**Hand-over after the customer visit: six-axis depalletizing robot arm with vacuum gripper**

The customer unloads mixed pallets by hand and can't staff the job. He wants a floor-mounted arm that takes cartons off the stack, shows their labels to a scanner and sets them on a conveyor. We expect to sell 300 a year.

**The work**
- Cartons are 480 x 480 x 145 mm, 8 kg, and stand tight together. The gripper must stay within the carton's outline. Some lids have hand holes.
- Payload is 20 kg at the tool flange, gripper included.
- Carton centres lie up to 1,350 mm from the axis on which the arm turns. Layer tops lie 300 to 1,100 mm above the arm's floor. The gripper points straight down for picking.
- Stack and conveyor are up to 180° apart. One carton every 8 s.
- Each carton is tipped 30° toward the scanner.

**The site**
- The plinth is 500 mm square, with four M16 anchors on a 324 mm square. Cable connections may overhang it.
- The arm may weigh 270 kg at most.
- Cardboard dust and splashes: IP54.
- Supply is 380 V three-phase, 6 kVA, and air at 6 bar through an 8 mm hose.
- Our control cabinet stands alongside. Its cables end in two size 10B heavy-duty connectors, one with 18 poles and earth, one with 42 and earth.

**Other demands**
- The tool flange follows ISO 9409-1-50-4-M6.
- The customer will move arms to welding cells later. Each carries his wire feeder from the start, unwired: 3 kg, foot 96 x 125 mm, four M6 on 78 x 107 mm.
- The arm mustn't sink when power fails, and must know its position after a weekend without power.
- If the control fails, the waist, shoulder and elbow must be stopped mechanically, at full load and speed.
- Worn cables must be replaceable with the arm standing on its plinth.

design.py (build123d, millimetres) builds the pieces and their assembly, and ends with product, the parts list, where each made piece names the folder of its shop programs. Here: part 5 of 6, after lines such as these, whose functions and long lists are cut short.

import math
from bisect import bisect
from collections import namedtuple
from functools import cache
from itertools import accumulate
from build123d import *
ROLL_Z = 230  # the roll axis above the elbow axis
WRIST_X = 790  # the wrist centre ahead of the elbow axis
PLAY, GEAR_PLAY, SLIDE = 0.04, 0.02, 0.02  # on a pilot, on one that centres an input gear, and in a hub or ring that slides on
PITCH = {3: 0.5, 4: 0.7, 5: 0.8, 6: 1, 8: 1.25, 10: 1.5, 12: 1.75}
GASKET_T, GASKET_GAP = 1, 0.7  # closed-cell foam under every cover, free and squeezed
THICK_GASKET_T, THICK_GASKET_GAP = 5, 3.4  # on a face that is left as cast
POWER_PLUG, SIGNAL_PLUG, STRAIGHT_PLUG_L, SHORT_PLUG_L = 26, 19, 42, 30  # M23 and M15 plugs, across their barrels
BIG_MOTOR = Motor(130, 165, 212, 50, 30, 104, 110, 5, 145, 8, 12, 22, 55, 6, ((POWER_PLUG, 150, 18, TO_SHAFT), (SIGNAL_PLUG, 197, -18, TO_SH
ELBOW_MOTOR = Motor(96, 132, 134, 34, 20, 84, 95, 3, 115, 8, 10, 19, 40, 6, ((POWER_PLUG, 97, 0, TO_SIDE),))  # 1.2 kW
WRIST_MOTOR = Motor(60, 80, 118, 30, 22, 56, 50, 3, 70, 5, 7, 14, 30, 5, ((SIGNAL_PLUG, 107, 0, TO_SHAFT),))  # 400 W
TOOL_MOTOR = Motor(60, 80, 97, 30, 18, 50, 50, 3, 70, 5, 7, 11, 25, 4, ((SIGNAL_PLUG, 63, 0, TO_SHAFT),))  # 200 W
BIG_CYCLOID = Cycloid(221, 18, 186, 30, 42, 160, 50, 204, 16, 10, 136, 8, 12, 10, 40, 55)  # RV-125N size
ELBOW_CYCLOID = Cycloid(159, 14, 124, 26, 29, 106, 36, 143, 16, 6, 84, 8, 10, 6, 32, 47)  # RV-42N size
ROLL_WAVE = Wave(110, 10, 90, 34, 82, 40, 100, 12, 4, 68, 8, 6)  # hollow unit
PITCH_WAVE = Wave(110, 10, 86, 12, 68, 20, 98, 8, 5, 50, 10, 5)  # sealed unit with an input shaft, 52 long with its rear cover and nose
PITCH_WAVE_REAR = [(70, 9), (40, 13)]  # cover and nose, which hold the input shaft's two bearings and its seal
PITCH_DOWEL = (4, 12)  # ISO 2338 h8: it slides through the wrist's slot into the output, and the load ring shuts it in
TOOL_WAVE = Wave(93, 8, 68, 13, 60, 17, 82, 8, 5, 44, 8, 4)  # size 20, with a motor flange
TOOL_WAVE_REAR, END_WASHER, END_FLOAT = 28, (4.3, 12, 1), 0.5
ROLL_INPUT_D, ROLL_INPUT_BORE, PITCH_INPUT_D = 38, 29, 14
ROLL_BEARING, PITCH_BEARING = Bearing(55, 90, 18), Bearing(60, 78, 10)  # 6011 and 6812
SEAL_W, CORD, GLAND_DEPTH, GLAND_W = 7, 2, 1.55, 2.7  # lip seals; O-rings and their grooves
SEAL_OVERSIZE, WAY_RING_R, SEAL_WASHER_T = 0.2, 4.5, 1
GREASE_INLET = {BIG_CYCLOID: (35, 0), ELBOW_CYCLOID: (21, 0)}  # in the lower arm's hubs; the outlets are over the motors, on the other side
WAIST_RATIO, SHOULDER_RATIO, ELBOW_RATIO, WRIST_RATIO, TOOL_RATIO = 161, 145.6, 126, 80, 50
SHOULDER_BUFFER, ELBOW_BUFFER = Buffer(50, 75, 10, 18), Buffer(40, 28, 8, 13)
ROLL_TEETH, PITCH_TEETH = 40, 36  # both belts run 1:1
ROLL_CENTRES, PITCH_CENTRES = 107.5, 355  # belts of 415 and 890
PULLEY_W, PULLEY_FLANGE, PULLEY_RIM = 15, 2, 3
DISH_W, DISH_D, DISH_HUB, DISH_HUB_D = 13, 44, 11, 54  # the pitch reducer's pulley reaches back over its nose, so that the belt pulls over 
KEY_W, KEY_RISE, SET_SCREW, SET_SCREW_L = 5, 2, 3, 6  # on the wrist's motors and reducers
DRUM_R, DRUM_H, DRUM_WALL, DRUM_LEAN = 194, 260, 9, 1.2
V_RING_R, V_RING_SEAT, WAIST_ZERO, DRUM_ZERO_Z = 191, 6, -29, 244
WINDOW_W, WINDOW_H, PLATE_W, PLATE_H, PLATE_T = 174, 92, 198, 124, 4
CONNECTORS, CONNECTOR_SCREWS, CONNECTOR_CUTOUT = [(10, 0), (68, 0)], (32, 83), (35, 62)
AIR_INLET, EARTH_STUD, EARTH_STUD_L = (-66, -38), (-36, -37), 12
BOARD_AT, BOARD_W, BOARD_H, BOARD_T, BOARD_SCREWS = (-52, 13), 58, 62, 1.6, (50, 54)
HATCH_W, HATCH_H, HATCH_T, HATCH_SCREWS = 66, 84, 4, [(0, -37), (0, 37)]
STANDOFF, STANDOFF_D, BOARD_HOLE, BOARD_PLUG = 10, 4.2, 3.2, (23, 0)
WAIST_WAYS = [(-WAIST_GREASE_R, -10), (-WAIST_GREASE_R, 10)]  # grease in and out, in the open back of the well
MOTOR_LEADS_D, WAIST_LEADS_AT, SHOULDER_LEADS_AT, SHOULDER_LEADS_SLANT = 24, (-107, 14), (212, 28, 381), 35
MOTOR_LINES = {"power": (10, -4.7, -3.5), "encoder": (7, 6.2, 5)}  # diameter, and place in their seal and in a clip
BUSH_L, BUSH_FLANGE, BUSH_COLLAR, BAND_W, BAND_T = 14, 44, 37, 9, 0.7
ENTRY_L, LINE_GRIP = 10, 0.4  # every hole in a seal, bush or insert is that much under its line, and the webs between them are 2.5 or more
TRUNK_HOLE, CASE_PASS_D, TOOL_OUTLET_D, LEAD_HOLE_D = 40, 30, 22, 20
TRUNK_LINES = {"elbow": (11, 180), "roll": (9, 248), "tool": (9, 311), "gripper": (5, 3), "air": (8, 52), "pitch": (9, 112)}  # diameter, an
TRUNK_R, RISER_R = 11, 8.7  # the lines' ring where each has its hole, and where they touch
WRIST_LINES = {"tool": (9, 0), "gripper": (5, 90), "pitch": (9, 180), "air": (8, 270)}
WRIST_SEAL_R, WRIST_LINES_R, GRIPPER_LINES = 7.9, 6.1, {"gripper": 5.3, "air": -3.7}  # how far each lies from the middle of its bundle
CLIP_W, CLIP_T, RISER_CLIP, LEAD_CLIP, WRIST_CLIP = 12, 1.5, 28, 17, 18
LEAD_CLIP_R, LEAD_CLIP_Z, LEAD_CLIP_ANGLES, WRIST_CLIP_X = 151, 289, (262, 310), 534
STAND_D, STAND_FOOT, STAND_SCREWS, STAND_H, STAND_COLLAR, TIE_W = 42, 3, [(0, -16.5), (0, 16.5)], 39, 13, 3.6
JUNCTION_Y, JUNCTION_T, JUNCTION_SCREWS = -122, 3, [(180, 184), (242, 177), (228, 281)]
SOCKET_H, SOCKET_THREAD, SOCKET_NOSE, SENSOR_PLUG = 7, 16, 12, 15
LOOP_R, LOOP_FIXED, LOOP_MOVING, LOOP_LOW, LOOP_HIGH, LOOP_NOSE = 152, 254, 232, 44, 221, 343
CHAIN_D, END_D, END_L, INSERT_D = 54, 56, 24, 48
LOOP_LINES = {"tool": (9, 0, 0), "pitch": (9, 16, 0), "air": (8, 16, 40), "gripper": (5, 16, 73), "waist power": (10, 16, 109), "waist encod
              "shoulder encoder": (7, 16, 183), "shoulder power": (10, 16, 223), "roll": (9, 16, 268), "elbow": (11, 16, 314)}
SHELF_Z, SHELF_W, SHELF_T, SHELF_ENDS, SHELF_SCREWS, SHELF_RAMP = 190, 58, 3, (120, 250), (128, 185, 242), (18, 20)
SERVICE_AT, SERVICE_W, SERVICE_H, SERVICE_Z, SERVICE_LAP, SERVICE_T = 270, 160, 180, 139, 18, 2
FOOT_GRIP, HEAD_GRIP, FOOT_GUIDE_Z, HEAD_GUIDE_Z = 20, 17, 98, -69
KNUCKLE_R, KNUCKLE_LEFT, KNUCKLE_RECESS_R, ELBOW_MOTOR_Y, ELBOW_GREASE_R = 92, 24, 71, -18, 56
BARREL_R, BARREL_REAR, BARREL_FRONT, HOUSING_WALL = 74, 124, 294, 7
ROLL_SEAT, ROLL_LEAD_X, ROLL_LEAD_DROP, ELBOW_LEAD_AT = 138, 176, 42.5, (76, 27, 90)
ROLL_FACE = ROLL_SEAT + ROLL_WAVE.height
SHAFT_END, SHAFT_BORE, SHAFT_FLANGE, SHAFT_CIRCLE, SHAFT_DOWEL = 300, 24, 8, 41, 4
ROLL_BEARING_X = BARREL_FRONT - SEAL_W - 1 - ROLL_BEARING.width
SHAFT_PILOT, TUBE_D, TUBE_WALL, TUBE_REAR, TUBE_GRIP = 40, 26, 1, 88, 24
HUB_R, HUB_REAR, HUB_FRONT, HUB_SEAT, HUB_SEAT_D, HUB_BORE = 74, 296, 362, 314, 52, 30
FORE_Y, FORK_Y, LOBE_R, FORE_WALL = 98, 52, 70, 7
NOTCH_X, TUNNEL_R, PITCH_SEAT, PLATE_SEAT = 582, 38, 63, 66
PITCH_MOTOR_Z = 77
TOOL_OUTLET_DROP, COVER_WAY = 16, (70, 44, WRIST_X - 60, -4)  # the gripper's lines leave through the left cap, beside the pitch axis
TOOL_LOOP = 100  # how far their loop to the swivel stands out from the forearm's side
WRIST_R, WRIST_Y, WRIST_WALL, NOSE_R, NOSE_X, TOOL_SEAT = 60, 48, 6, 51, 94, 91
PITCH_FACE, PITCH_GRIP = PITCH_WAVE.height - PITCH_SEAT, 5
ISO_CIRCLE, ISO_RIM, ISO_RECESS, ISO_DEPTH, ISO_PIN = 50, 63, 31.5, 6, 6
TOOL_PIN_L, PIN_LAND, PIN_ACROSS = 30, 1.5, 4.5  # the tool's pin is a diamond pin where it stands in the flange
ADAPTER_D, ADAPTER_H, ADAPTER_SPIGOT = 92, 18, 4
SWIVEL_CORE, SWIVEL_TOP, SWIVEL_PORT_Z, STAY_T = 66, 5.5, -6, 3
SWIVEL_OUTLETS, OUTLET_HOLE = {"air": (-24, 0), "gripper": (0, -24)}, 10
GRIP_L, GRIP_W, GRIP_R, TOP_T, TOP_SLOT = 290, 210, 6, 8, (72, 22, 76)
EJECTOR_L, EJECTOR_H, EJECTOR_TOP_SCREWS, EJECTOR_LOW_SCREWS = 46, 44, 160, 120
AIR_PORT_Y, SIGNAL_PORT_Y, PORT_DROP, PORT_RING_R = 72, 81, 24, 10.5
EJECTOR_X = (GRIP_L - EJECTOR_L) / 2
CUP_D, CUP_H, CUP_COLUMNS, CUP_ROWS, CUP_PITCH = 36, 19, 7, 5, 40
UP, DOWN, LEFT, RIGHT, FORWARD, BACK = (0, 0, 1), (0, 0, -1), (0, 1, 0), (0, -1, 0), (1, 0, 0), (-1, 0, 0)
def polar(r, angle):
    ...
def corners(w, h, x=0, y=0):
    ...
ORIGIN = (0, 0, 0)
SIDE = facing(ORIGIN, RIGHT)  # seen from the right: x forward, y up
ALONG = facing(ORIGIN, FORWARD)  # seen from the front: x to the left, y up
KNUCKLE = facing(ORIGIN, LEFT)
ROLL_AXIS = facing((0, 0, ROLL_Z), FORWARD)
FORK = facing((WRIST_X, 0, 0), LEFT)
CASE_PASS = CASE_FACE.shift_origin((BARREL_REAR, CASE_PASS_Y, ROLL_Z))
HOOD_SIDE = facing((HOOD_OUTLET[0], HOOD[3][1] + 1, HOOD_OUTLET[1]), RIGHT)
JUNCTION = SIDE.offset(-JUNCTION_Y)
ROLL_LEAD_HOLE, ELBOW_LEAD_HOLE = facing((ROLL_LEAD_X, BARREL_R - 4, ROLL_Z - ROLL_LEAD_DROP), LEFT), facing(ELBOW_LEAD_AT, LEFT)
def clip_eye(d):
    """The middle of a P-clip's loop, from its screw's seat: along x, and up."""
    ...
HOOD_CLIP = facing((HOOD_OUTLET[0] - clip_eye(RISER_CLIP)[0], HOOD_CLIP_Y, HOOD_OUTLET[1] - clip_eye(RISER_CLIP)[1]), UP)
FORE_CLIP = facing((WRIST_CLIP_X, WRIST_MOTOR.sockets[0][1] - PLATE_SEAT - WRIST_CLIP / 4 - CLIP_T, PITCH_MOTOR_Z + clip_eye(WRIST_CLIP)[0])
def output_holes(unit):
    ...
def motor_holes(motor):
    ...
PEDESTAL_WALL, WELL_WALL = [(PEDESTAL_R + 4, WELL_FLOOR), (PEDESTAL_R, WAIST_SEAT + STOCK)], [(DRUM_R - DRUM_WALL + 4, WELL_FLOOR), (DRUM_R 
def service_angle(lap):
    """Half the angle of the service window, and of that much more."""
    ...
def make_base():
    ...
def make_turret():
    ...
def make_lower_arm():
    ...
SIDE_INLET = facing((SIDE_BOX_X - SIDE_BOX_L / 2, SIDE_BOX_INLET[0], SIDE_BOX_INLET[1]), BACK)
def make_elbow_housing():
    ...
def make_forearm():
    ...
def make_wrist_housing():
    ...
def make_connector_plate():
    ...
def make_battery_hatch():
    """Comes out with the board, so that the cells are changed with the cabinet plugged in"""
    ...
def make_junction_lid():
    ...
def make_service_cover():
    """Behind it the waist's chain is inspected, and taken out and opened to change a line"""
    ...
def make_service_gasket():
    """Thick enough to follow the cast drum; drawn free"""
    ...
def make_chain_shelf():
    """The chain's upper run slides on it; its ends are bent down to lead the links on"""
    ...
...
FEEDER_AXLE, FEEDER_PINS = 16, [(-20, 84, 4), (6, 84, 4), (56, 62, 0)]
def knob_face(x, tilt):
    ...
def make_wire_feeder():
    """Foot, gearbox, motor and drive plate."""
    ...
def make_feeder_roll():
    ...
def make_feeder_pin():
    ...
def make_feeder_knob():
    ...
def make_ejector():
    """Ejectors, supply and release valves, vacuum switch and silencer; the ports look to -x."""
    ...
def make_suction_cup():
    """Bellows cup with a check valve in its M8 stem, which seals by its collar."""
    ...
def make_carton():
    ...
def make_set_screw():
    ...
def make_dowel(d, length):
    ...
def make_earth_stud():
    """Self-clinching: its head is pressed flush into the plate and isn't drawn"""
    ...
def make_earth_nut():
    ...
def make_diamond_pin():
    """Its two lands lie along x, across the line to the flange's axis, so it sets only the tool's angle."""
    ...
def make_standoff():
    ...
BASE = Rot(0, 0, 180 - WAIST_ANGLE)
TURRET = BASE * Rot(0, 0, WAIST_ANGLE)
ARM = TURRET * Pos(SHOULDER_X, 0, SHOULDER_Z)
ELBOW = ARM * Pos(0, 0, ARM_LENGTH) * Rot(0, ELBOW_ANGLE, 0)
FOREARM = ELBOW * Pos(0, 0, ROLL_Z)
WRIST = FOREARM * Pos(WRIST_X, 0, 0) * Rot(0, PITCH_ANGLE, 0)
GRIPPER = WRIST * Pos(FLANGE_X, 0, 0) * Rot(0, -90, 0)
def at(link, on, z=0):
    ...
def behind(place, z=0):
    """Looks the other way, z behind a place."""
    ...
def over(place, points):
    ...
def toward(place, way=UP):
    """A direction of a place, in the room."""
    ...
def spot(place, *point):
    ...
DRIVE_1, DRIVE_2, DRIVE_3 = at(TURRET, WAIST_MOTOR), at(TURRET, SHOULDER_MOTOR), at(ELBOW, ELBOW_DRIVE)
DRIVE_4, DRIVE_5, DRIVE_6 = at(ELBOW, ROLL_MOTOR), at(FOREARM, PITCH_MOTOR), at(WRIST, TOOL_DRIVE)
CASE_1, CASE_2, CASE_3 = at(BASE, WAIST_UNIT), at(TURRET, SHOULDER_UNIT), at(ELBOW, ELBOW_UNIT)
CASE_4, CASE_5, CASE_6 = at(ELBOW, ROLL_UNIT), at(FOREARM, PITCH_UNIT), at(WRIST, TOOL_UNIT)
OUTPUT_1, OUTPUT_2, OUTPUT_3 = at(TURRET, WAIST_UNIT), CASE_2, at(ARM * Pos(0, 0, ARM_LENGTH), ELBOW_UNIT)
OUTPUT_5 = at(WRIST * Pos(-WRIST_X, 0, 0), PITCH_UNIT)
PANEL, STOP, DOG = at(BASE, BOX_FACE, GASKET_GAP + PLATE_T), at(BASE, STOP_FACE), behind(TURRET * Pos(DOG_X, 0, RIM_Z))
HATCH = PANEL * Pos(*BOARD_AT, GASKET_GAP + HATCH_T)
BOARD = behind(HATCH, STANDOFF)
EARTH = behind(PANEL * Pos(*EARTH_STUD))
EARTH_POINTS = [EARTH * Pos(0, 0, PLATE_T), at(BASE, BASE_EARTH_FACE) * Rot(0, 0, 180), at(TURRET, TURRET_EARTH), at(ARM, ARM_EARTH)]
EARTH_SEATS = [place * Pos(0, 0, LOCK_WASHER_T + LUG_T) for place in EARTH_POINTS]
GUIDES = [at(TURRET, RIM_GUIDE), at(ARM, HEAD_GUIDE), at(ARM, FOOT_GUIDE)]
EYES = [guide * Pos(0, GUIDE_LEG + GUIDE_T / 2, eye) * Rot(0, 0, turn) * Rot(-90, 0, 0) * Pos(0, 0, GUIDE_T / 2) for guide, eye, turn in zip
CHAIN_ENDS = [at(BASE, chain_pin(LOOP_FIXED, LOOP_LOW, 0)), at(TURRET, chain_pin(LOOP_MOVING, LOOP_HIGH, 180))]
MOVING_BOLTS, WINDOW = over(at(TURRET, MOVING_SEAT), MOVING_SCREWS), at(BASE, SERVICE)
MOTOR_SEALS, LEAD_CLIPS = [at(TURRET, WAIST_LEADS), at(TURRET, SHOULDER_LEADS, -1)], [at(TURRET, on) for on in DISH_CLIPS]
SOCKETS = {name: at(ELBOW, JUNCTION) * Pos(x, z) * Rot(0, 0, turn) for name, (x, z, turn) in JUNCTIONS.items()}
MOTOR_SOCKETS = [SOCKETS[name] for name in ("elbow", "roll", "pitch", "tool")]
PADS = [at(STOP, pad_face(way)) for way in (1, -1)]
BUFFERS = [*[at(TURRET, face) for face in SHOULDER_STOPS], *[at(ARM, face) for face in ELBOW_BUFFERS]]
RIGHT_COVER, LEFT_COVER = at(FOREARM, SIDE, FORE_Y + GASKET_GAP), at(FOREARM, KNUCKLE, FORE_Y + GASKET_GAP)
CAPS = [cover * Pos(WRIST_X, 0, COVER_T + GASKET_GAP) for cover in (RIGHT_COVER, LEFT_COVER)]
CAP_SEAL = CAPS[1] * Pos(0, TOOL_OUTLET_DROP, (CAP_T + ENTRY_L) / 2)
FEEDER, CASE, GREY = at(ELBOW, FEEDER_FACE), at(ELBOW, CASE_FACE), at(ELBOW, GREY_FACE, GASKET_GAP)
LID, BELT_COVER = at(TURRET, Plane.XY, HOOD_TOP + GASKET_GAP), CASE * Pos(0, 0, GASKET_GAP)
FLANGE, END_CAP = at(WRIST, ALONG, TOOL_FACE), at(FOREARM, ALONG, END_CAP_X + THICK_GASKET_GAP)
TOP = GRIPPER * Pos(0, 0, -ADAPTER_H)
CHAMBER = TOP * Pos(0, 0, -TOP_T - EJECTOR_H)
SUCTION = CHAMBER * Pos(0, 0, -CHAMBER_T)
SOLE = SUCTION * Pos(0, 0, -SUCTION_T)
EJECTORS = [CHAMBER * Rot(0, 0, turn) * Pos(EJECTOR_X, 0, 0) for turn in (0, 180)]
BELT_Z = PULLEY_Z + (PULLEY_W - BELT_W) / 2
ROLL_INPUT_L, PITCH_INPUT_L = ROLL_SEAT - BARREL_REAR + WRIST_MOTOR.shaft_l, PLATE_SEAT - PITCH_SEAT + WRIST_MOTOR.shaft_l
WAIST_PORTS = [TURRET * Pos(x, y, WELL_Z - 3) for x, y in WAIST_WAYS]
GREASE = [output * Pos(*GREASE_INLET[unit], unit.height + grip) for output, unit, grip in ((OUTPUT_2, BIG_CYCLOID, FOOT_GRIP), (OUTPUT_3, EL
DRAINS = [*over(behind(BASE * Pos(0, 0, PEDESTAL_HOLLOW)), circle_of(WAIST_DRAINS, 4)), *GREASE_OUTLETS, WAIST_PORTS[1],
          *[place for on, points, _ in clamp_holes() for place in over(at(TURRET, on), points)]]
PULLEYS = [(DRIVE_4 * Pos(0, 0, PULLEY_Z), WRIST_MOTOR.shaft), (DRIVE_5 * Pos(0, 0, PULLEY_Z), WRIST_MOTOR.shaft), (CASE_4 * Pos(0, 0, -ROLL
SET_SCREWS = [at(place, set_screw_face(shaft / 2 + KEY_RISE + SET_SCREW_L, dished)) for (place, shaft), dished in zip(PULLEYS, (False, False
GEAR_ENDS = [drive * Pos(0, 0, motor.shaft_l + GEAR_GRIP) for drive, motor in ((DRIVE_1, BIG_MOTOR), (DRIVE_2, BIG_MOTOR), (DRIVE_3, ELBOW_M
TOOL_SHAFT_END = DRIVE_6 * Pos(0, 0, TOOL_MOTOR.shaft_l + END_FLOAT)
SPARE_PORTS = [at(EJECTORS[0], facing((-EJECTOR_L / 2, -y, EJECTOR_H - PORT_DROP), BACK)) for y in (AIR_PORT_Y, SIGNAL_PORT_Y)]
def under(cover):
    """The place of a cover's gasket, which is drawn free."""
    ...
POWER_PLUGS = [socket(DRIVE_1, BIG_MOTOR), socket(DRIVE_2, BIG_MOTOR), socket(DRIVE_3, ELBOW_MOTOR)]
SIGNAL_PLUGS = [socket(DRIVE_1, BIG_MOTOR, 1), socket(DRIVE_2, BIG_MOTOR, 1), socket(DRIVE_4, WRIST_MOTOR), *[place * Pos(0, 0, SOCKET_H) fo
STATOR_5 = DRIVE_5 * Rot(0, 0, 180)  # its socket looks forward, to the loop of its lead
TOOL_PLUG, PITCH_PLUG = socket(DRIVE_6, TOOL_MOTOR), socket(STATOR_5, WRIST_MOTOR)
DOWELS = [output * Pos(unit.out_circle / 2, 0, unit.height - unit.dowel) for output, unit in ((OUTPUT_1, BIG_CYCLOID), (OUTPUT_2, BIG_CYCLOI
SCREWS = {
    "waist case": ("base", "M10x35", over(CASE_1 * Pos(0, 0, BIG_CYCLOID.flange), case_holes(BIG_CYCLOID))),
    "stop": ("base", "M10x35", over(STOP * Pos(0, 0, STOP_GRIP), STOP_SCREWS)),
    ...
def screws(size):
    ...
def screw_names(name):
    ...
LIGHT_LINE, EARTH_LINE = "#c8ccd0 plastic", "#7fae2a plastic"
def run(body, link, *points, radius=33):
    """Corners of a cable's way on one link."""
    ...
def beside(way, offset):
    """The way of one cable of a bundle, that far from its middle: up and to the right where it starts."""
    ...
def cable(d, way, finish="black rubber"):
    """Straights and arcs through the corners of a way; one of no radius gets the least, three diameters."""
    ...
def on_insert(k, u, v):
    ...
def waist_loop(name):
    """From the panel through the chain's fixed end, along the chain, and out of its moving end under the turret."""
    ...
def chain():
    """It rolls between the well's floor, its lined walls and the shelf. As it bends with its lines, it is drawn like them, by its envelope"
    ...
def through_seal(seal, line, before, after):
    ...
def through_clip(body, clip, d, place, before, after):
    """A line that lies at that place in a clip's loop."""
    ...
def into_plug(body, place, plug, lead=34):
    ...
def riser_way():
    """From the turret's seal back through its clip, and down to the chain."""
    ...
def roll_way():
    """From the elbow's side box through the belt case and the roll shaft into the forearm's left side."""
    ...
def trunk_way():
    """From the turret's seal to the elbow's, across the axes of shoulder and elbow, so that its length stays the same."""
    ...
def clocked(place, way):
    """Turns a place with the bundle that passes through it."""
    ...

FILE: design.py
def main_leads():
    """Power and encoder leads of the waist and shoulder motors. The shoulder's turn back over the chain's moving end, and are clipped under the turret above its sweep."""
    cables = []
    for line, plugs, plug, first in (("power", POWER_PLUGS, POWER_PLUG, True), ("encoder", SIGNAL_PLUGS, SIGNAL_PLUG, False)):
        d, side, clipped = MOTOR_LINES[line]
        y, r, z = WAIST_LEADS_AT[1] - side, LEAD_CLIP_R - clip_eye(LEAD_CLIP)[0] - clipped, LEAD_CLIP_Z - clip_eye(LEAD_CLIP)[1]
        waist_z, shoulder_z = (LOOP_HIGH - polar(*LOOP_LINES[f"{motor} {line}"][1:])[1] for motor in ("waist", "shoulder"))
        waist = run("turret", TURRET, (-132 + side / 2, -50, waist_z), (-132, y, waist_z + side / 4), (-131, y, 270))
        shoulder = [*run("turret", TURRET, (*polar(r + 3, 203), shoulder_z), (*polar(r + 1, 203), shoulder_z + 63), (*polar(r, 234), z + 10), radius=0),
                    *[corner for clip in LEAD_CLIPS for corner in through_clip("turret", clip, LEAD_CLIP, (clipped, 0), -20, 20)], *run("turret", TURRET, (146 - clipped, -36 + clipped, 318))]
        cables += [cable(d, [*waist_loop(f"waist {line}"), *waist, *through_seal(MOTOR_SEALS[0], line, 26, 24), *into_plug("turret", plugs[0], plug, 34 if first else 90)]),
                   cable(d, [*waist_loop(f"shoulder {line}"), *shoulder, *through_seal(MOTOR_SEALS[1], line, 48, 50), *into_plug("turret", plugs[1], plug, 14 if first else 50)])]
    return cables


def trunk_leads():
    """Each line runs unbroken from the panel to its plug on the junction plate. A braided sleeve, not drawn, keeps them together between the bushes"""
    return [cable(d, [*waist_loop(name), *reversed(beside(riser_way(), (u, -v))), *beside(trunk_way(), place), *into_plug("elbow", SOCKETS[name] * Pos(0, 0, SOCKET_H), SENSOR_PLUG if name in GRIPPER_LINES else SIGNAL_PLUG, d - 2)])
            for name, (d, place), (_, (u, v)) in zip(TRUNK_LINES, trunk_places(), trunk_places(RISER_R))]


def arm_leads():
    """From the junction plate's sockets to the motors and the swivel."""
    ways = {name: run("elbow", SOCKETS[name], (0, 0, -SOCKET_NOSE), (0, 0, -SOCKET_NOSE - 31), radius=0) for name in TRUNK_LINES}
    for name, (_, angle) in WRIST_LINES.items():
        ways[name] += beside(roll_way(), polar(WRIST_SEAL_R, angle))[:2] + beside(roll_way(), polar(WRIST_LINES_R, angle))[2:]
    lead_x, _, lead_z = ELBOW_LEAD_AT
    roll_z = ROLL_Z - ROLL_LEAD_DROP
    ways["elbow"] += [*run("elbow", ELBOW, (218, -44, 190), (188, -18, 176), (lead_x, -14, lead_z), (lead_x, ELBOW_MOTOR_Y + ELBOW_MOTOR.sockets[0][1], lead_z)), *into_plug("elbow", POWER_PLUGS[2], POWER_PLUG, 10)]
    ways["roll"] += [*run("elbow", ELBOW, (246, -40, 194), (205, 0, 178), (ROLL_LEAD_X, 32, roll_z), (ROLL_LEAD_X, ROLL_CENTRES, roll_z), radius=27), *into_plug("elbow", SIGNAL_PLUGS[2], SIGNAL_PLUG)[1:]]
    # The two motor leads lie in a loose loop in the forearm's left side: 1 m from the case seal to the clip takes the roll, and 0.64 m from the clip to the stand the pitch, each at 180 degrees a metre
    for name, y, way in (("pitch", 66, -1), ("tool", 76, 1)):
        ways[name] += [*run("forearm", FOREARM, (450, y, 28), (560, y, 28), (704, y + 1, 12), (704, y + 3, 72), radius=0), *through_clip("forearm", at(FOREARM, FORE_CLIP), WRIST_CLIP, (0, way * WRIST_CLIP / 4), -20, 10)]
    ways["pitch"] += run("forearm", PITCH_PLUG, (0, 0, STRAIGHT_PLUG_L))
    ways["tool"] += [*run("forearm", FOREARM, (480, 70, 88), (372, 72, 98), (372, 95, 46), (620, 97, 46), (710, 97, 6), radius=27), *run("wrist", TOOL_PLUG, (0, 0, STAND_H + 27.5), (0, 0, SHORT_PLUG_L), radius=27)]
    for name, side in GRIPPER_LINES.items():
        # The loop from the cap to the swivel swings round with the wrist, and takes the pitch as twist
        z, out = side - TOOL_OUTLET_DROP, FORE_Y + TOOL_LOOP + side
        ways[name] += [*run("forearm", FOREARM, (430, 78 - side, 46 + side), (480, 86, 40 + side), (560, 86, 34 + side), (720, 86, z + 4), (WRIST_X, 80, z), (WRIST_X, out, z), radius=24),
                       *run("wrist", GRIPPER, (side, out, SWIVEL_PORT_Z), (side, ADAPTER_D / 2 - 2, SWIVEL_PORT_Z), radius=40)]
    return [cable(d, ways[name]) for name, (d, _) in TRUNK_LINES.items()]


def gripper_leads():
    """From the swivel to one ejector, and on to the other."""
    cables, level, end = [], -TOP_T - PORT_DROP, EJECTOR_X - EJECTOR_L / 2 + 5
    for name, port, turn in (("gripper", SIGNAL_PORT_Y, -40), ("air", AIR_PORT_Y, -70)):
        d, outlet = WRIST_LINES[name][0], SWIVEL_OUTLETS[name]
        cables += [cable(d, run("tool", TOP, (*outlet, 5), (*outlet, level), (turn, -port, level), (-end, -port, level), radius=24), LIGHT_LINE),
                   cable(d, run("tool", TOP, (-end, port, level), (end, port, level)), LIGHT_LINE)]
    return cables


def panel_leads():
    """The battery's lead, the cores that cross to the signal connector, and the three earth leads."""
    insert = lambda k, u, v, deep, radius: run("base", PANEL * Pos(*on_insert(k, u, v)), (0, 0, -deep), (0, 0, -CONNECTOR_INSIDE), radius=radius)
    lug = lambda body, k, lead=13: run(body, EARTH_POINTS[k] * Pos(0, 0, LOCK_WASHER_T) * Pos(LUG_BARREL), (-5, 0, 0), (lead, 0, 0), radius=12)
    strap = [*run("turret", TURRET, (118, -245, 400)), *run("lower arm", ARM, (0, -225, -LUG_BARREL[0] - 13))]
    return [cable(3, [*run("base", BOARD * Pos(*BOARD_PLUG, BOARD_T), (0, 0, 2), (0, 0, 30), radius=10), *insert(0, -10, 25, 42, 10)]),
            cable(8, [*reversed(insert(0, 5, 25, 43, 24)), *insert(1, -3, 25, 43, 24)]),
            cable(4, [*lug("base", 0), *run("base", EARTH, (LUG_BARREL[0] + 13, 0, 34), radius=12), *insert(0, 11, -26, 34, 12)], EARTH_LINE),
            cable(4, [*lug("base", 1), *insert(0, 0, -26, 26, 12)], EARTH_LINE),
            cable(4, [*lug("turret", 2, 30), *strap, *reversed(lug("lower arm", 3))])]


def harness():
    return main_leads() + trunk_leads() + arm_leads() + gripper_leads() + panel_leads() + chain()


if __name__ == "__main__":
    main = [make(BIG_MOTOR) for make in (make_stator, make_rotor, make_brake, make_encoder)]
    small = [make(WRIST_MOTOR) for make in (make_stator, make_rotor, make_brake, make_encoder)]
    big_case, big_gear = make_cycloid_case(BIG_CYCLOID), make_input_gear(BIG_CYCLOID, BIG_MOTOR)
    trunk_seal, chain_insert = make_entry_seal(TRUNK_HOLE, trunk_places()), make_entry_seal(INSERT_D, [(d, polar(r, angle)) for d, r, angle in LOOP_LINES.values()])
    big_seal, guide, bush, cup = make_lip_seal(BIG_CYCLOID.hub, BIG_CYCLOID.seal), make_cable_guide(), make_bush(), make_suction_cup()
    spigot_ring = lambda unit: Pos(0, 0, -8) * make_o_ring(unit.spigot / 2 - GLAND_DEPTH + CORD / 2)
    face_ring = lambda unit: Pos(0, 0, unit.height - GLAND_DEPTH + CORD / 2) * make_o_ring(face_ring_r(unit))
    side_gasket = make_side_gasket()
    lead_seal = lambda name: make_entry_seal(LEAD_HOLE_D, [(TRUNK_LINES[name][0], (0, 0))])
    assembly = Compound(children=[
        BASE * make_base(),  # Base-1
        PANEL * Pos(0, 0, -PLATE_T) * make_connector_plate(),  # Connector plate-1
        under(PANEL * Pos(0, 0, -PLATE_T)) * make_plate_gasket(),  # Plate gasket-1
        PANEL * Pos(*CONNECTORS[0]) * make_connector(3, 6),  # Power connector-1
        PANEL * Pos(*CONNECTORS[1]) * make_connector(6, 7),  # Signal connector-1
        PANEL * Pos(*AIR_INLET) * make_air_fitting(),  # Air fitting-1
        HATCH * Pos(0, 0, -HATCH_T) * make_battery_hatch(),  # Battery hatch-1
        under(HATCH * Pos(0, 0, -HATCH_T)) * make_hatch_gasket(),  # Hatch gasket-1
        *[behind(place) * make_standoff() for place in over(HATCH, corners(*BOARD_SCREWS))],  # Standoff
        EARTH * make_earth_stud(),  # Earth stud-1
        *[place * ring(5.3, 10, LOCK_WASHER_T) for place in EARTH_POINTS],  # Lock washer
        *[place * Pos(0, 0, LOCK_WASHER_T) * make_earth_lug() for place in EARTH_POINTS],  # Earth lug
        EARTH_SEATS[0] * make_earth_nut(),  # Earth nut-1
        BOARD * make_battery_board(),  # Battery board-1
        STOP * make_stop_block(),  # Stop block-1
        *[place * make_waist_buffer() for place in PADS],  # Waist buffer
        *[place * make_buffer(SHOULDER_BUFFER) for place in BUFFERS[:2]],  # Shoulder buffer
        *[place * make_buffer(ELBOW_BUFFER) for place in BUFFERS[2:]],  # Elbow buffer
        BASE * Pos(0, 0, DRUM_H - V_RING_SEAT) * make_v_ring(),  # V-ring-1
        CHAIN_ENDS[0] * make_fixed_chain_end(),  # Fixed chain end-1
        CHAIN_ENDS[1] * make_moving_chain_end(),  # Moving chain end-1
        *[end * Pos(0, 0, z) * chain_insert for end, z in zip(CHAIN_ENDS, (END_L / 2, ENTRY_L - END_L / 2))],  # Chain insert
        BASE * Pos(0, 0, SHELF_Z - SHELF_T) * make_chain_shelf(),  # Chain shelf-1
        BASE * make_glide_film(PEDESTAL_WALL, 1, LOOP_FIXED + 9, LOOP_FIXED + 8),  # Inner glide film-1
        BASE * make_glide_film(WELL_WALL, -1, SERVICE_AT + service_angle(8), SERVICE_AT - service_angle(8)),  # Outer glide film-1
        WINDOW * make_service_cover(),  # Service cover-1
        WINDOW * make_service_gasket(),  # Service gasket-1
        CASE_1 * big_case,  # Waist reducer case-1
        OUTPUT_1 * make_cycloid_output(BIG_CYCLOID, WAIST_WAYS),  # Waist reducer output-1
        *[place * make_o_ring(WAY_RING_R) for place in over(OUTPUT_1 * Pos(0, 0, BIG_CYCLOID.height - GLAND_DEPTH + CORD / 2), WAIST_WAYS)],  # Way O-ring
        *[place * ring(6.7, 11, SEAL_WASHER_T) for place in GEAR_ENDS + MOVING_BOLTS],  # Seal washer
        DRIVE_1 * big_gear,  # Waist input gear-1
        TURRET * make_turret(),  # Turret-1
        DOG * make_stop_dog(),  # Stop dog-1
        LID * make_junction_lid(),  # Junction lid-1
        under(LID) * make_lid_gasket(),  # Lid gasket-1

        at(TURRET, HOOD_CLIP) * make_clip(RISER_CLIP),  # Riser clip-1
        *[place * make_clip(LEAD_CLIP) for place in LEAD_CLIPS],  # Lead clip
        *[place * make_entry_seal(MOTOR_LEADS_D, [(d, (side, 0)) for d, side, _ in MOTOR_LINES.values()]) for place in MOTOR_SEALS],  # Motor lead seal
        CASE_2 * big_case,  # Shoulder reducer case-1
        OUTPUT_2 * make_cycloid_output(BIG_CYCLOID, [GREASE_INLET[BIG_CYCLOID]]),  # Shoulder reducer output-1
        OUTPUT_2 * Pos(0, 0, BIG_CYCLOID.height + FOOT_GRIP) * make_shoulder_ring(),  # Shoulder ring-1
        OUTPUT_3 * Pos(0, 0, ELBOW_CYCLOID.height + HEAD_GRIP) * make_elbow_ring(),  # Elbow ring-1
        DRIVE_2 * big_gear,  # Shoulder input gear-1
        *[drive * main[0] for drive in (DRIVE_1, DRIVE_2)],  # Main stator
        *[drive * main[1] for drive in (DRIVE_1, DRIVE_2)],  # Main rotor
        *[drive * main[2] for drive in (DRIVE_1, DRIVE_2)],  # Main brake
        *[drive * main[3] for drive in (DRIVE_1, DRIVE_2)],  # Main encoder
        *[drive * Pos(0, 0, BIG_MOTOR.pilot_h + 1) * big_seal for drive in (DRIVE_1, DRIVE_2)],  # Main shaft seal
        *[case * spigot_ring(BIG_CYCLOID) for case in (CASE_1, CASE_2)],  # Main case O-ring
        *[output * face_ring(BIG_CYCLOID) for output in (OUTPUT_1, OUTPUT_2)],  # Main output O-ring
        *[place * make_dowel(BIG_CYCLOID.dowel, 2 * BIG_CYCLOID.dowel) for place in DOWELS[:2]],  # Main dowel
        ARM * make_lower_arm(),  # Lower arm-1
        *[place * guide for place in GUIDES[:2]],  # Cable guide
        GUIDES[2] * make_tall_guide(),  # Tall guide-1
        *[clocked(place, trunk_way()) * bush for place in EYES],  # Cable bush
        *[place * Pos(0, 0, -BUSH_L) * make_band(BUSH_COLLAR - 2 * LINE_GRIP, BAND_W, BAND_T, (20, 9)) for place in EYES],  # Band clip
        *[clocked(place, trunk_way()) * trunk_seal for place in (at(TURRET, HOOD_SIDE), behind(at(ELBOW, SIDE_INLET), ENTRY_L))],  # Trunk entry seal
        at(ELBOW, ROLL_LEAD_HOLE, -1) * lead_seal("roll"),  # Lead seal-1
        at(ELBOW, ELBOW_LEAD_HOLE, 2) * lead_seal("elbow"),  # Elbow lead seal-1
        clocked(at(ELBOW, CASE_PASS), roll_way()) * make_entry_seal(CASE_PASS_D, [(d, polar(WRIST_SEAL_R, angle)) for d, angle in WRIST_LINES.values()]),  # Case entry seal-1
        CAP_SEAL * make_entry_seal(TOOL_OUTLET_D, [(WRIST_LINES[name][0], (0, -z)) for name, z in GRIPPER_LINES.items()]),  # Fork entry seal-1
        ELBOW * make_elbow_housing(),  # Elbow housing-1
        CASE_3 * make_cycloid_case(ELBOW_CYCLOID),  # Elbow reducer case-1
        OUTPUT_3 * make_cycloid_output(ELBOW_CYCLOID, [GREASE_INLET[ELBOW_CYCLOID]]),  # Elbow reducer output-1
        DRIVE_3 * make_input_gear(ELBOW_CYCLOID, ELBOW_MOTOR),  # Elbow input gear-1
        DRIVE_3 * make_stator(ELBOW_MOTOR),  # Elbow stator-1
        DRIVE_3 * make_rotor(ELBOW_MOTOR),  # Elbow rotor-1
        DRIVE_3 * make_brake(ELBOW_MOTOR),  # Elbow brake-1
        DRIVE_3 * make_encoder(ELBOW_MOTOR),  # Elbow encoder-1
        DRIVE_3 * Pos(0, 0, ELBOW_MOTOR.pilot_h + 1) * make_lip_seal(ELBOW_CYCLOID.hub, ELBOW_CYCLOID.seal),  # Elbow shaft seal-1
        CASE_3 * spigot_ring(ELBOW_CYCLOID),  # Elbow case O-ring-1
        OUTPUT_3 * face_ring(ELBOW_CYCLOID),  # Elbow output O-ring-1
        DOWELS[2] * make_dowel(ELBOW_CYCLOID.dowel, 2 * ELBOW_CYCLOID.dowel),  # Elbow dowel-1
        *[place * make_grease_nipple() for place in GREASE],  # Grease nipple
        WAIST_PORTS[0] * make_angled_nipple(),  # Angled nipple-1
        *[place * make_grease_plug() for place in DRAINS],  # Grease plug
        CASE_4 * make_wave_case(ROLL_WAVE, ROLL_INPUT_D),  # Roll reducer case-1
        CASE_4 * make_wave_output(ROLL_WAVE, SHAFT_PILOT),  # Roll flexspline-1
        CASE_4 * make_wave_input(ROLL_WAVE, ROLL_INPUT_D, ROLL_INPUT_L, PULLEY_W, ROLL_INPUT_BORE),  # Roll wave generator-1
        PULLEYS[2][0] * make_roll_pulley(),  # Roll pulley-1
        at(ELBOW, ROLL_AXIS, ROLL_FACE) * make_roll_shaft(),  # Roll shaft-1
        at(ELBOW, ROLL_AXIS, TUBE_REAR) * make_cable_tube(),  # Cable tube-1
        at(ELBOW, ROLL_AXIS, TUBE_REAR) * make_tube_bush(),  # Tube bush-1
        at(ELBOW, ROLL_AXIS, ROLL_BEARING_X) * make_inner_ring(ROLL_BEARING),  # Roll bearing inner ring-1
        at(ELBOW, ROLL_AXIS, ROLL_BEARING_X) * make_outer_ring(ROLL_BEARING),  # Roll bearing outer ring-1
        behind(at(ELBOW, ROLL_AXIS, BARREL_FRONT - 1)) * make_lip_seal(ROLL_BEARING.bore, ROLL_BEARING.outside),  # Roll seal-1
        at(FOREARM, ALONG, SHAFT_END - 6) * Pos(SHAFT_CIRCLE / 2, 0) * make_dowel(SHAFT_DOWEL, 12),  # Roll dowel-1
        *[drive * small[0] for drive in (DRIVE_4, STATOR_5)],  # Wrist stator
        *[drive * small[1] for drive in (DRIVE_4, DRIVE_5)],  # Wrist rotor
        *[drive * small[2] for drive in (DRIVE_4, STATOR_5)],  # Wrist brake
        *[drive * small[3] for drive in (DRIVE_4, STATOR_5)],  # Wrist encoder
        PULLEYS[0][0] * make_motor_pulley(),  # Motor pulley-1
        *[place * make_set_screw() for place in SET_SCREWS],  # Set screw
        CASE * make_roll_plate(),  # Roll motor plate-1
        CASE * Pos(ROLL_CENTRES, 0, BELT_Z) * Rot(0, 0, 180) * make_belt(ROLL_TEETH, ROLL_CENTRES),  # Roll belt-1
        BELT_COVER * make_belt_cover(),  # Belt cover-1
        under(BELT_COVER) * make_belt_gasket(),  # Belt gasket-1
        at(ELBOW, JUNCTION, -JUNCTION_T) * make_junction_plate(),  # Junction plate-1
        *[place * make_panel_socket(SIGNAL_PLUG) for place in MOTOR_SOCKETS],  # Panel socket
        SOCKETS["gripper"] * make_panel_socket(SENSOR_PLUG),  # Gripper socket-1
        SOCKETS["gripper"] * Pos(0, 0, SOCKET_H) * make_angle_plug(SENSOR_PLUG),  # Gripper plug-1
        SOCKETS["air"] * make_air_union(),  # Air union-1
        *[behind(place, JUNCTION_T) * make_socket_nut() for place in SOCKETS.values()],  # Socket nut
        GREY * make_junction_cover(),  # Junction cover-1
        under(GREY) * make_junction_gasket(),  # Junction gasket-1
        FEEDER * make_wire_feeder(),  # Wire feeder-1
        *[place * make_feeder_roll() for place in over(at(FEEDER, SIDE, FEEDER_FRONT), FEEDER_ROLLS)],  # Feeder roll
        *[at(FEEDER, SIDE, FEEDER_FRONT) * Pos(*pin) * make_feeder_pin() for pin in FEEDER_PINS],  # Feeder pin
        *[at(FEEDER, knob_face(x, tilt)) * make_feeder_knob() for x, tilt in FEEDER_KNOBS],  # Feeder knob
        FOREARM * make_forearm(),  # Forearm-1
        at(FOREARM, ALONG, HUB_SEAT) * make_hub_ring(),  # Hub ring-1
        at(FOREARM, ALONG, HUB_SEAT) * make_hub_liner(),  # Hub liner-1
        END_CAP * make_end_cap(),  # End cap-1
        END_CAP * Pos(0, 0, -(THICK_GASKET_GAP + THICK_GASKET_T) / 2) * make_end_gasket(),  # End gasket-1
        DRIVE_5 * make_pitch_plate(),  # Pitch motor plate-1
        DRIVE_5 * Pos(0, 0, BELT_Z) * Rot(0, 0, 180 - math.degrees(math.asin(PITCH_MOTOR_Z / PITCH_CENTRES))) * make_belt(PITCH_TEETH, PITCH_CENTRES),  # Pitch belt-1
        CASE_5 * make_wave_case(PITCH_WAVE, PITCH_INPUT_D, PITCH_WAVE_REAR),  # Pitch reducer case-1
        OUTPUT_5 * make_wave_output(PITCH_WAVE, dowel=PITCH_DOWEL),  # Pitch flexspline-1
        OUTPUT_5 * Pos(PITCH_WAVE.out_circle / 2, 0, PITCH_WAVE.height + PITCH_GRIP - PITCH_DOWEL[1]) * make_dowel(PITCH_DOWEL[0] - SLIDE, PITCH_DOWEL[1]),  # Pitch dowel-1
        OUTPUT_5 * Pos(0, 0, PITCH_WAVE.height + PITCH_GRIP) * make_pitch_ring(),  # Pitch ring-1
        CASE_5 * make_wave_input(PITCH_WAVE, PITCH_INPUT_D, PITCH_INPUT_L + DISH_HUB, DISH_HUB, rear=PITCH_WAVE_REAR),  # Pitch wave generator-1
        PULLEYS[1][0] * make_pitch_pulley(),  # Pitch pulley-1
        PULLEYS[3][0] * make_dished_pulley(),  # Dished pulley-1
        at(FOREARM, FORK, PITCH_SEAT) * make_stub_axle(),  # Stub axle-1
        at(WRIST, KNUCKLE, WRIST_Y - PITCH_BEARING.width) * make_inner_ring(PITCH_BEARING),  # Pitch bearing inner ring-1
        at(WRIST, KNUCKLE, WRIST_Y - PITCH_BEARING.width) * make_outer_ring(PITCH_BEARING),  # Pitch bearing outer ring-1
        RIGHT_COVER * make_right_cover(),  # Right cover-1
        LEFT_COVER * make_left_cover(),  # Left cover-1
        *[under(place) * side_gasket for place in (RIGHT_COVER, behind(LEFT_COVER, GASKET_GAP))],  # Side gasket
        CAPS[0] * make_wrist_cap(),  # Wrist cap-1
        CAPS[1] * make_outlet_cap(),  # Outlet cap-1
        *[under(place) * make_cap_gasket() for place in CAPS],  # Cap gasket
        WRIST * make_wrist_housing(),  # Wrist housing-1
        CASE_6 * make_tool_case(),  # Tool reducer case-1
        CASE_6 * make_tool_output(),  # Tool flexspline-1
        DRIVE_6 * make_tool_input(),  # Tool wave generator-1
        TOOL_SHAFT_END * ring(*END_WASHER),  # End washer-1
        DRIVE_6 * make_stator(TOOL_MOTOR),  # Tool stator-1
        DRIVE_6 * make_rotor(TOOL_MOTOR),  # Tool rotor-1
        DRIVE_6 * make_brake(TOOL_MOTOR),  # Tool brake-1
        DRIVE_6 * make_encoder(TOOL_MOTOR),  # Tool encoder-1
        *[place * make_angle_plug(POWER_PLUG) for place in POWER_PLUGS],  # Power plug
        *[place * make_angle_plug(SIGNAL_PLUG) for place in SIGNAL_PLUGS],  # Small plug
        PITCH_PLUG * make_straight_plug(STRAIGHT_PLUG_L),  # Straight plug-1
        TOOL_PLUG * make_straight_plug(SHORT_PLUG_L),  # Short plug-1
        TOOL_PLUG * make_lead_stand(),  # Lead stand-1
        TOOL_PLUG * Pos(0, 0, STAND_H - TIE_W - 1.5) * make_band(STAND_COLLAR, TIE_W, 1, (5, 4)),  # Cable tie-1
        at(FOREARM, FORE_CLIP) * make_clip(WRIST_CLIP),  # Wrist clip-1
        FLANGE * make_tool_flange(),  # Tool flange-1
        GRIPPER * Pos(0, ISO_CIRCLE / 2, ISO_DEPTH - TOOL_PIN_L) * make_diamond_pin(),  # Tool dowel-1
        GRIPPER * make_swivel_rotor(),  # Swivel rotor-1
        GRIPPER * make_swivel_stator(),  # Swivel stator-1
        TOP * make_top_plate(),  # Top plate-1
        SPARE_PORTS[0] * make_blanking_plug(WRIST_LINES["air"][0]),  # Blanking plug-1
        SPARE_PORTS[1] * make_blanking_plug(WRIST_LINES["gripper"][0]),  # Socket cap-1
        *[place * make_ejector() for place in EJECTORS],  # Ejector
        *[place * Pos(0, 0, GLAND_DEPTH - CORD / 2) * make_o_ring(PORT_RING_R) for place in EJECTORS],  # Port O-ring
        CHAMBER * make_vacuum_chamber(),  # Vacuum chamber-1
        SUCTION * Pos(0, 0, GLAND_DEPTH - CORD / 2) * make_chamber_cord(),  # Chamber O-ring-1
        SUCTION * make_suction_plate(),  # Suction plate-1
        *[place * cup for place in over(SOLE, cup_places())],  # Suction cup
        SOLE * Pos(0, 0, -CUP_H) * make_carton(),  # Carton-1
        *screws("M3x8"),  # Screw M3x8
        *screws("M3x10 countersunk"),  # Screw M3x10 countersunk
        *screws("M3x12"),  # Screw M3x12
        *screws("M4x8"),  # Screw M4x8
        *screws("M4x10"),  # Screw M4x10
        *screws("M4x10 countersunk"),  # Screw M4x10 countersunk
        *screws("M4x12"),  # Screw M4x12
        *screws("M4x14"),  # Screw M4x14
        *screws("M4x16"),  # Screw M4x16
        *screws("M4x20"),  # Screw M4x20
        *screws("M4x40"),  # Screw M4x40
        *screws("M5x10"),  # Screw M5x10
        *screws("M5x12"),  # Screw M5x12
        *screws("M5x16"),  # Screw M5x16
        *screws("M5x20"),  # Screw M5x20
        *screws("M5x30"),  # Screw M5x30
        *screws("M6x16"),  # Screw M6x16
        *screws("M6x25"),  # Screw M6x25
        *screws("M6x30"),  # Screw M6x30
        *screws("M6x35"),  # Screw M6x35
        *screws("M6x40"),  # Screw M6x40
        *screws("M6x50"),  # Screw M6x50
        *screws("M8x16"),  # Screw M8x16
        *screws("M8x25"),  # Screw M8x25
        *screws("M10x35"),  # Screw M10x35
        *screws("M10x40"),  # Screw M10x40
        *screws("M12x35"),  # Screw M12x35
        *screws("M12x45"),  # Screw M12x45
        *screws("M10x55"),  # Screw M10x55
    ])

    def copies(piece, count):
        return [f"{piece}-{k + 1}" for k in range(count)]

    def motor_parts(kind, k, parts=("stator", "brake", "encoder")):
        return [f"{kind} {part}-{k}" for part in parts]

    def made(piece, material, finish):
        return {piece: {"folder": piece.lower().replace(" ", "_"), "material": material, "finish": finish}}

    def bought(piece, name, material, finish, grams, threads=()):
        return {piece: {"bought": name, "material": material, "finish": finish, "grams": grams, **({"threads": list(threads)} if threads else {})}}

    def thread(d, start, end, male=False, pitch=None):
        return {"male": male, "d": d, "pitch": pitch or PITCH[d], "from": list(start), "to": list(end)}

    def output_threads(unit):
        return [thread(unit.out_screw, (x, y, unit.height), (x, y, unit.height - output_thread(unit))) for x, y in output_holes(unit)]

    def servo(kind, motor, rating, grams):
        name = f"AC servo motor {rating}, 3000 rpm, with 24 V holding brake, thermal protector and 17-bit absolute encoder"
        end = [thread(END_THREADS[motor][0], (0, 0, motor.shaft_l), (0, 0, motor.shaft_l - END_THREADS[motor][1]))] if motor in END_THREADS else ()
        relief = [thread(3, *[socket_face(motor).from_local_coords((x, y, z)) for z in (-1, -7)]) for x, y in STAND_SCREWS] if motor == TOOL_MOTOR else ()
        return (bought(f"{kind} stator", name, "steel", MOTOR_BLACK, grams[0]) | bought(f"{kind} rotor", name, "steel", "steel", grams[1], end)
                | bought(f"{kind} brake", name, "steel", MOTOR_BLACK, grams[2], relief) | bought(f"{kind} encoder", name, "aluminium", MOTOR_BLACK, grams[3]))

    def cycloid(kind, unit, size, ratio, grams):
        name = f"cycloidal reducer {size}, {ratio}:1, with main bearings and output seal"
        return (bought(f"{kind} reducer case", name, "steel", "blackened steel", grams[0]) | bought(f"{kind} reducer output", name, "steel", "steel", grams[1], output_threads(unit))
                | bought(f"{kind} input gear", name, "steel", "steel", grams[2]))

    def wave(kind, unit, size, ratio, grams, case_threads=()):
        name = f"strain wave reducer {size}, {ratio}:1, with crossed roller bearing and seals"
        return (bought(f"{kind} reducer case", name, "steel", "blackened steel", grams[0], case_threads) | bought(f"{kind} flexspline", name, "steel", "steel", grams[1], output_threads(unit))
                | bought(f"{kind} wave generator", name, "steel", "steel", grams[2]))

    def clip(kind, d, grams):
        return bought(f"{kind} clip", f"rubber-lined cable clamp DIN 3016 {d} x {CLIP_W}", "steel", "zinc steel", grams)

    def stud_buffer(kind, size, grams):
        return bought(f"{kind} buffer", f"polyurethane stop buffer {size.d} x {size.h} with M{size.stud} stud", "TPU", "black rubber", grams, [thread(size.stud, ORIGIN, (0, 0, 3 - size.thread), True)])

    def bearing(kind, name, grams):
        return bought(f"{kind} bearing inner ring", name, "steel", "steel", grams * 0.35) | bought(f"{kind} bearing outer ring", name, "steel", "steel", grams * 0.65)

    def put(names, place=None, travel=None, way=UP):
        return {"put": names if isinstance(names, list) else [names], **({"from": toward(place, way), "travel": travel} if place else {})}

    def tighten(name):
        return put(screw_names(name), SCREWS[name][2][0], int(SCREWS[name][1].split()[0].split("x")[1]) + 30)

    def group(name, *steps):
        return {"group": name, "steps": list(steps)}

    def cycloid_steps(kind, case, rings, dowel):
        """The reducer gets its O-rings and dowel, and goes into its seat."""
        return [group(f"{kind} reducer", put([f"{kind} reducer case-1", f"{kind} reducer output-1"]), put(rings[0], case, 60, DOWN), put([rings[1], dowel], case, 30)),
                put(f"@{kind} reducer", case, 160), tighten(f"{kind.lower()} case")]

    def motor_steps(kind, motor, k, drive, seal, washer):
        """The motor gets its input gear, and goes through the seal into the reducer."""
        return [put(seal, drive, 320, DOWN), group(f"{kind} motor", put(motor_parts(motor, k, WHOLE)), put(f"{kind} input gear-1", drive, 70), put(f"Seal washer-{washer}", drive, 20), tighten(f"{kind.lower()} gear")),
                put(f"@{kind} motor", drive, 420, DOWN), tighten(f"{kind.lower()} motor")]

    def pulley_steps(name, k, way=UP):
        return [put(name, PULLEYS[k - 1][0], 40, way), put(f"Set screw-{k}", SET_SCREWS[k - 1], 30)]

    def belt_steps(kind, k, drive, pulley):
        return [group(f"{kind} motor", put(motor_parts("Wrist", k, WHOLE)), put(f"{kind} motor plate-1", drive, 50), tighten(f"{kind.lower()} motor"), *pulley_steps(pulley, k)),
                put(f"@{kind} motor", drive, 220), tighten(f"{kind.lower()} plate"), {"put": [f"{kind} belt-1"], "in_place": "wound"}]

    def earth_steps(k, name):
        return [*[put(f"{part}-{k + 1}", EARTH_POINTS[k], 20) for part in ("Lock washer", "Earth lug")], tighten(name) if name else put("Earth nut-1", EARTH, 20)]

    def cover_steps(cover, gasket, place, travel, name):
        return [put(gasket, place, travel), put(cover, place, travel), tighten(name)]

    def each(names, places, travel):
        return [put(name, place, travel) for name, place in zip(names, places)]

    def buffer_steps(kind, places):
        return each(copies(f"{kind} buffer", 2), places, 20)

    def hinge(name, on, moves, place, limits=None):
        return {"name": name, "type": "hinge", "on": on, "moves": moves, "at": spot(place), "axis": toward(place), **({"range": limits} if limits else {})}

    def level(shoulder, elbow, **others):
        return {"shoulder": shoulder, "elbow": elbow, "pitch": -shoulder - elbow, **others}

    RED, BLACK, GREY_PAINT, MOTOR_BLACK = "#c41e22 paint", "#2b2b2d paint", "#444446 paint", "#303032 paint"
    WHOLE, FEEDER_NAME, A356, BAR = ("stator", "rotor", "brake", "encoder"), "four-roll wire feeder unit 24 V", "aluminium A356", "aluminium 6061-T6"
    CHAIN_NAME = "round energy chain with ball joints, 54 outside, 44 inside, 785 long, least radius 75, that opens along its length, with two split ends"
    FILM_NAME = "self-adhesive UHMW-PE glide tape 230 x 0.5, cut from the roll"
    SWIVEL_NAME = "rotary union with slip ring, ISO 9409-1-50-4-M6, one air channel 8 bar, six ways 24 V 2 A, endless"
    PANEL_SOCKETS, FEEDER_PARTS = [*copies("Panel socket", 4), "Gripper socket-1", "Air union-1"], [*copies("Feeder roll", 2), *copies("Feeder knob", 2), *copies("Feeder pin", 3)]
    NOSE_THREAD = [thread(SOCKET_THREAD, ORIGIN, (0, 0, -SOCKET_NOSE), True, 1)]
    bodies = {
        "base": ["Base-1"],
        "turret": ["Turret-1", "Stop dog-1", "Junction lid-1", "Lid gasket-1", "Riser clip-1", *copies("Lead clip", 2), "Band clip-1", "Chain insert-2", "Seal washer-4", "Seal washer-5",
                   "Waist reducer output-1", "Shoulder reducer case-1", *motor_parts("Main", 1), *motor_parts("Main", 2), *copies("Main shaft seal", 2),
                   "Main case O-ring-2", "Main output O-ring-1", "Main dowel-1", "Cable guide-1", "Cable bush-1", "Trunk entry seal-1", *copies("Motor lead seal", 2), "Moving chain end-1", "Angled nipple-1",
                   "Grease plug-5", *copies("Grease plug", len(DRAINS))[6:], *copies("Way O-ring", 2), *copies("Power plug", 2), *copies("Small plug", 2), *copies("Shoulder buffer", 2), "Lock washer-3", "Earth lug-3"],
        "waist rotor": ["Main rotor-1", "Waist input gear-1", "Seal washer-1"],
        "shoulder rotor": ["Main rotor-2", "Shoulder input gear-1", "Seal washer-2"],
        "lower arm": ["Lower arm-1", "Shoulder reducer output-1", "Main output O-ring-2", "Main dowel-2", "Elbow reducer output-1", "Elbow output O-ring-1", "Elbow dowel-1", "Cable guide-2", "Tall guide-1", "Cable bush-2", "Cable bush-3", "Band clip-2", "Band clip-3",
                      "Shoulder ring-1", "Elbow ring-1", *copies("Elbow buffer", 2), *copies("Grease nipple", 2), "Lock washer-4", "Earth lug-4"],
        "elbow": ["Elbow housing-1", "Elbow reducer case-1", *motor_parts("Elbow", 1), "Elbow shaft seal-1", "Elbow case O-ring-1", "Grease plug-6", "Trunk entry seal-2", "Case entry seal-1", "Lead seal-1",
                  "Elbow lead seal-1", "Junction plate-1", *PANEL_SOCKETS, *copies("Socket nut", len(SOCKETS)), "Gripper plug-1",
                  "Roll reducer case-1", "Roll bearing outer ring-1", "Roll seal-1", *motor_parts("Wrist", 1), "Roll motor plate-1", "Roll belt-1", "Belt cover-1", "Belt gasket-1",
                  "Junction cover-1", "Junction gasket-1", "Wire feeder-1", *FEEDER_PARTS, "Power plug-3", *copies("Small plug", 7)[2:]],
        "elbow rotor": ["Elbow rotor-1", "Elbow input gear-1", "Seal washer-3"],
        "roll rotor": ["Wrist rotor-1", "Motor pulley-1", "Set screw-1"],
        "roll input": ["Roll wave generator-1", "Roll pulley-1", "Set screw-3"],
        "forearm": ["Forearm-1", "Hub ring-1", "Hub liner-1", "Roll flexspline-1", "Roll shaft-1", "Cable tube-1", "Tube bush-1", "Wrist clip-1", "Roll bearing inner ring-1", "Roll dowel-1", "End cap-1", "End gasket-1",
                    *motor_parts("Wrist", 2), "Pitch motor plate-1", "Pitch belt-1",
                    "Pitch reducer case-1", "Stub axle-1", "Pitch bearing inner ring-1", "Right cover-1", "Left cover-1", *copies("Side gasket", 2), "Wrist cap-1", "Outlet cap-1", *copies("Cap gasket", 2), "Straight plug-1", "Fork entry seal-1"],
        "pitch rotor": ["Wrist rotor-2", "Pitch pulley-1", "Set screw-2"],
        "pitch input": ["Pitch wave generator-1", "Dished pulley-1", "Set screw-4"],
        "wrist": ["Wrist housing-1", "Pitch flexspline-1", "Pitch dowel-1", "Pitch ring-1", "Pitch bearing outer ring-1", "Tool reducer case-1", *motor_parts("Tool", 1), "Short plug-1", "Lead stand-1", "Cable tie-1", "Swivel stator-1"],
        "tool rotor": ["Tool rotor-1", "Tool wave generator-1", "End washer-1"],
        "tool": ["Tool flange-1", "Tool flexspline-1", "Tool dowel-1", "Swivel rotor-1", "Top plate-1", *copies("Ejector", 2), *copies("Port O-ring", 2), "Blanking plug-1", "Socket cap-1",
                 "Vacuum chamber-1", "Chamber O-ring-1", "Suction plate-1", *copies("Suction cup", len(cup_places())), "Carton-1"],
    }
    for name, (body, _, _) in SCREWS.items():
        bodies[body] += screw_names(name)

    product = {
        "name": "Six-axis depalletizing robot arm, 20 kg, with vacuum gripper",
        "yearly": 300,
        "pieces": {
            **made("Base", "cast iron", BLACK), **made("Connector plate", "mild steel S235", BLACK), **made("Battery hatch", "mild steel S235", BLACK), **made("Battery board", "FR4", "green"), **made("Stop block", "steel C45", BLACK),
            **made("Turret", "cast iron", RED), **made("Stop dog", "steel C45", RED), **made("Junction lid", "mild steel S235", RED), **made("Cable guide", "mild steel S235", RED), **made("Tall guide", "mild steel S235", RED),
            **made("Lower arm", A356, RED), **made("Elbow housing", A356, RED), **made("Belt cover", A356, RED), **made("Junction cover", "ABS", "#444446 plastic"),
            **made("Roll shaft", "steel C45", "steel"), **made("Cable tube", BAR, "aluminium"), **made("Roll motor plate", "mild steel S235", "zinc steel"), **made("Pitch motor plate", "mild steel S235", "zinc steel"),
            **made("Motor pulley", BAR, "aluminium"), **made("Roll pulley", BAR, "aluminium"), **made("Pitch pulley", BAR, "aluminium"), **made("Dished pulley", BAR, "aluminium"),
            **made("Forearm", A356, RED), **made("End cap", "mild steel S235", RED), **made("Right cover", BAR, RED), **made("Left cover", BAR, RED), **made("Wrist cap", "aluminium 5052-H32", GREY_PAINT), **made("Stub axle", "steel C45", "steel"),

            **made("Wrist housing", A356, MOTOR_BLACK), **made("Tool flange", "alloy steel 42CrMo4", "steel"), **made("Outlet cap", "aluminium 5052-H32", GREY_PAINT),
            **made("Service cover", "mild steel S235", BLACK), **made("Chain shelf", "mild steel S235", "zinc steel"), **made("Junction plate", "mild steel S235", "zinc steel"), **made("Lead stand", "PA12", "#e8e8e4 plastic"),
            **made("Top plate", BAR, "#55555a paint"), **made("Vacuum chamber", BAR, "#f0f0f0 paint"), **made("Suction plate", BAR, "#f0f0f0 paint"),
            **{name: entry for kind in ("Shoulder", "Elbow", "Hub", "Pitch") for name, entry in made(f"{kind} ring", "steel C45", "zinc steel").items()},
            **{name: entry for kind in ("Plate", "Hatch", "Lid", "Junction", "Belt", "Side", "Cap", "Service", "End") for name, entry in made(f"{kind} gasket", "foam", "black rubber").items()},
            **servo("Main", BIG_MOTOR, "3 kW 380 V 9.55 N m", (7600, 2600, 2000, 400)), **servo("Elbow", ELBOW_MOTOR, "1.2 kW 380 V 3.82 N m", (2600, 950, 800, 200)),
            **servo("Wrist", WRIST_MOTOR, "400 W 380 V 1.27 N m", (850, 300, 350, 80)), **servo("Tool", TOOL_MOTOR, "200 W 380 V 0.64 N m", (560, 200, 340, 70)),
            **cycloid("Waist", BIG_CYCLOID, "RV-125N size", WAIST_RATIO, (4900, 9000, 480)), **cycloid("Shoulder", BIG_CYCLOID, "RV-125N size", SHOULDER_RATIO, (4900, 9000, 480)),
            **cycloid("Elbow", ELBOW_CYCLOID, "RV-42N size", ELBOW_RATIO, (2400, 3600, 230)),
            **wave("Roll", ROLL_WAVE, "size 25 high-torque, hollow", WRIST_RATIO, (700, 650, 350)), **wave("Pitch", PITCH_WAVE, "size 25 high-torque, input shaft on two bearings", WRIST_RATIO, (1050, 520, 230)),
            **wave("Tool", TOOL_WAVE, "size 20", TOOL_RATIO, (480, 360, 110), [thread(5, (x, y, -TOOL_WAVE_REAR), (x, y, 12 - TOOL_WAVE_REAR)) for x, y in motor_holes(TOOL_MOTOR)]),
            **bearing("Roll", "ball bearing 6011-2RS 55 x 90 x 18", 390), **bearing("Pitch", "ball bearing 6812-2RS C3 60 x 78 x 10", 105),
            **bought("Roll belt", "toothed belt HTD 415-5M-9", "rubber CR", "black rubber", 15), **bought("Pitch belt", "toothed belt HTD 890-5M-9", "rubber CR", "black rubber", 31),
            **bought("Main shaft seal", "radial shaft seal 40 x 55 x 7", "rubber FKM", "#6b3f2a rubber", 12), **bought("Elbow shaft seal", "radial shaft seal 32 x 47 x 7", "rubber FKM", "#6b3f2a rubber", 10),
            **bought("Roll seal", "radial shaft seal 55 x 90 x 7", "rubber FKM", "black rubber", 40),
            "Main case O-ring": {"bought": "ORING 183x2"}, "Main output O-ring": {"bought": "ORING 100x2"}, "Elbow case O-ring": {"bought": "ORING 121x2"}, "Elbow output O-ring": {"bought": "ORING 52x2"},
            "Main dowel": {"bought": "ISO2338 10x20"}, "Elbow dowel": {"bought": "ISO2338 6x12"}, "Roll dowel": {"bought": "ISO2338 4x12"}, "Pitch dowel": {"bought": "ISO2338 4x12"}, "Standoff": {"bought": "STANDOFF M3x10"},
            "Port O-ring": {"bought": "ORING 19x2"}, "Earth stud": {"bought": f"STUD M5x{EARTH_STUD_L}"}, "Earth nut": {"bought": "ISO4032 M5"},
            "Way O-ring": {"bought": "ORING 7x2"}, "Set screw": {"bought": f"ISO4026 M{SET_SCREW}x{SET_SCREW_L}"}, **bought("Chamber O-ring", "O-ring 278 x 2", "rubber NBR", "black rubber", 3.4),
            **bought("Seal washer", "bonded seal washer M6", "steel", "zinc steel", 0.5), **bought("End washer", "large washer ISO 7093 4.3 x 12", "steel", "zinc steel", 0.8),
            **bought("Trunk entry seal", "slit cable entry seal for a 40 hole, six lines", "rubber EPDM", "black rubber", 11), **bought("Lead seal", "slit cable entry seal for a 20 hole, one line of 9", "rubber EPDM", "black rubber", 3),
            **bought("Elbow lead seal", "slit cable entry seal for a 20 hole, one line of 11", "rubber EPDM", "black rubber", 3), **bought("Motor lead seal", "slit cable entry seal for a 24 hole, two lines", "rubber EPDM", "black rubber", 4),
            **bought("V-ring", "V-ring seal, type L, for a 382 seat, 340 inside when free", "rubber NBR", "black rubber", 62),
            **bought("Panel socket", "keyed panel socket M15, 12 poles, 630 V 9 A, M16x1", "zinc", MOTOR_BLACK, 20, NOSE_THREAD), **bought("Socket nut", "lock nut M16x1, 19 across flats", "brass", "zinc steel", 3.7, [thread(SOCKET_THREAD, ORIGIN, (0, 0, 4), pitch=1)]),
            **bought("Gripper socket", "keyed panel socket M12, 8 poles, 30 V 2 A, M16x1", "zinc", MOTOR_BLACK, 20, NOSE_THREAD), **bought("Gripper plug", "keyed sensor plug M12, angled, 8 poles, 30 V 2 A", "zinc", MOTOR_BLACK, 16),
            **bought("Air union", "push-in bulkhead elbow 8 mm, M16x1", "brass", "zinc steel", 45, NOSE_THREAD),
            **bought("Fixed chain end", CHAIN_NAME, "PA6", "#141414 plastic", 32),  # the links between the ends add 450 g
            **bought("Moving chain end", CHAIN_NAME, "PA6", "#141414 plastic", 42, [thread(6, (x, y, z), (x, y + MOVING_THREAD, z)) for x, y, z in moving_threads()]),
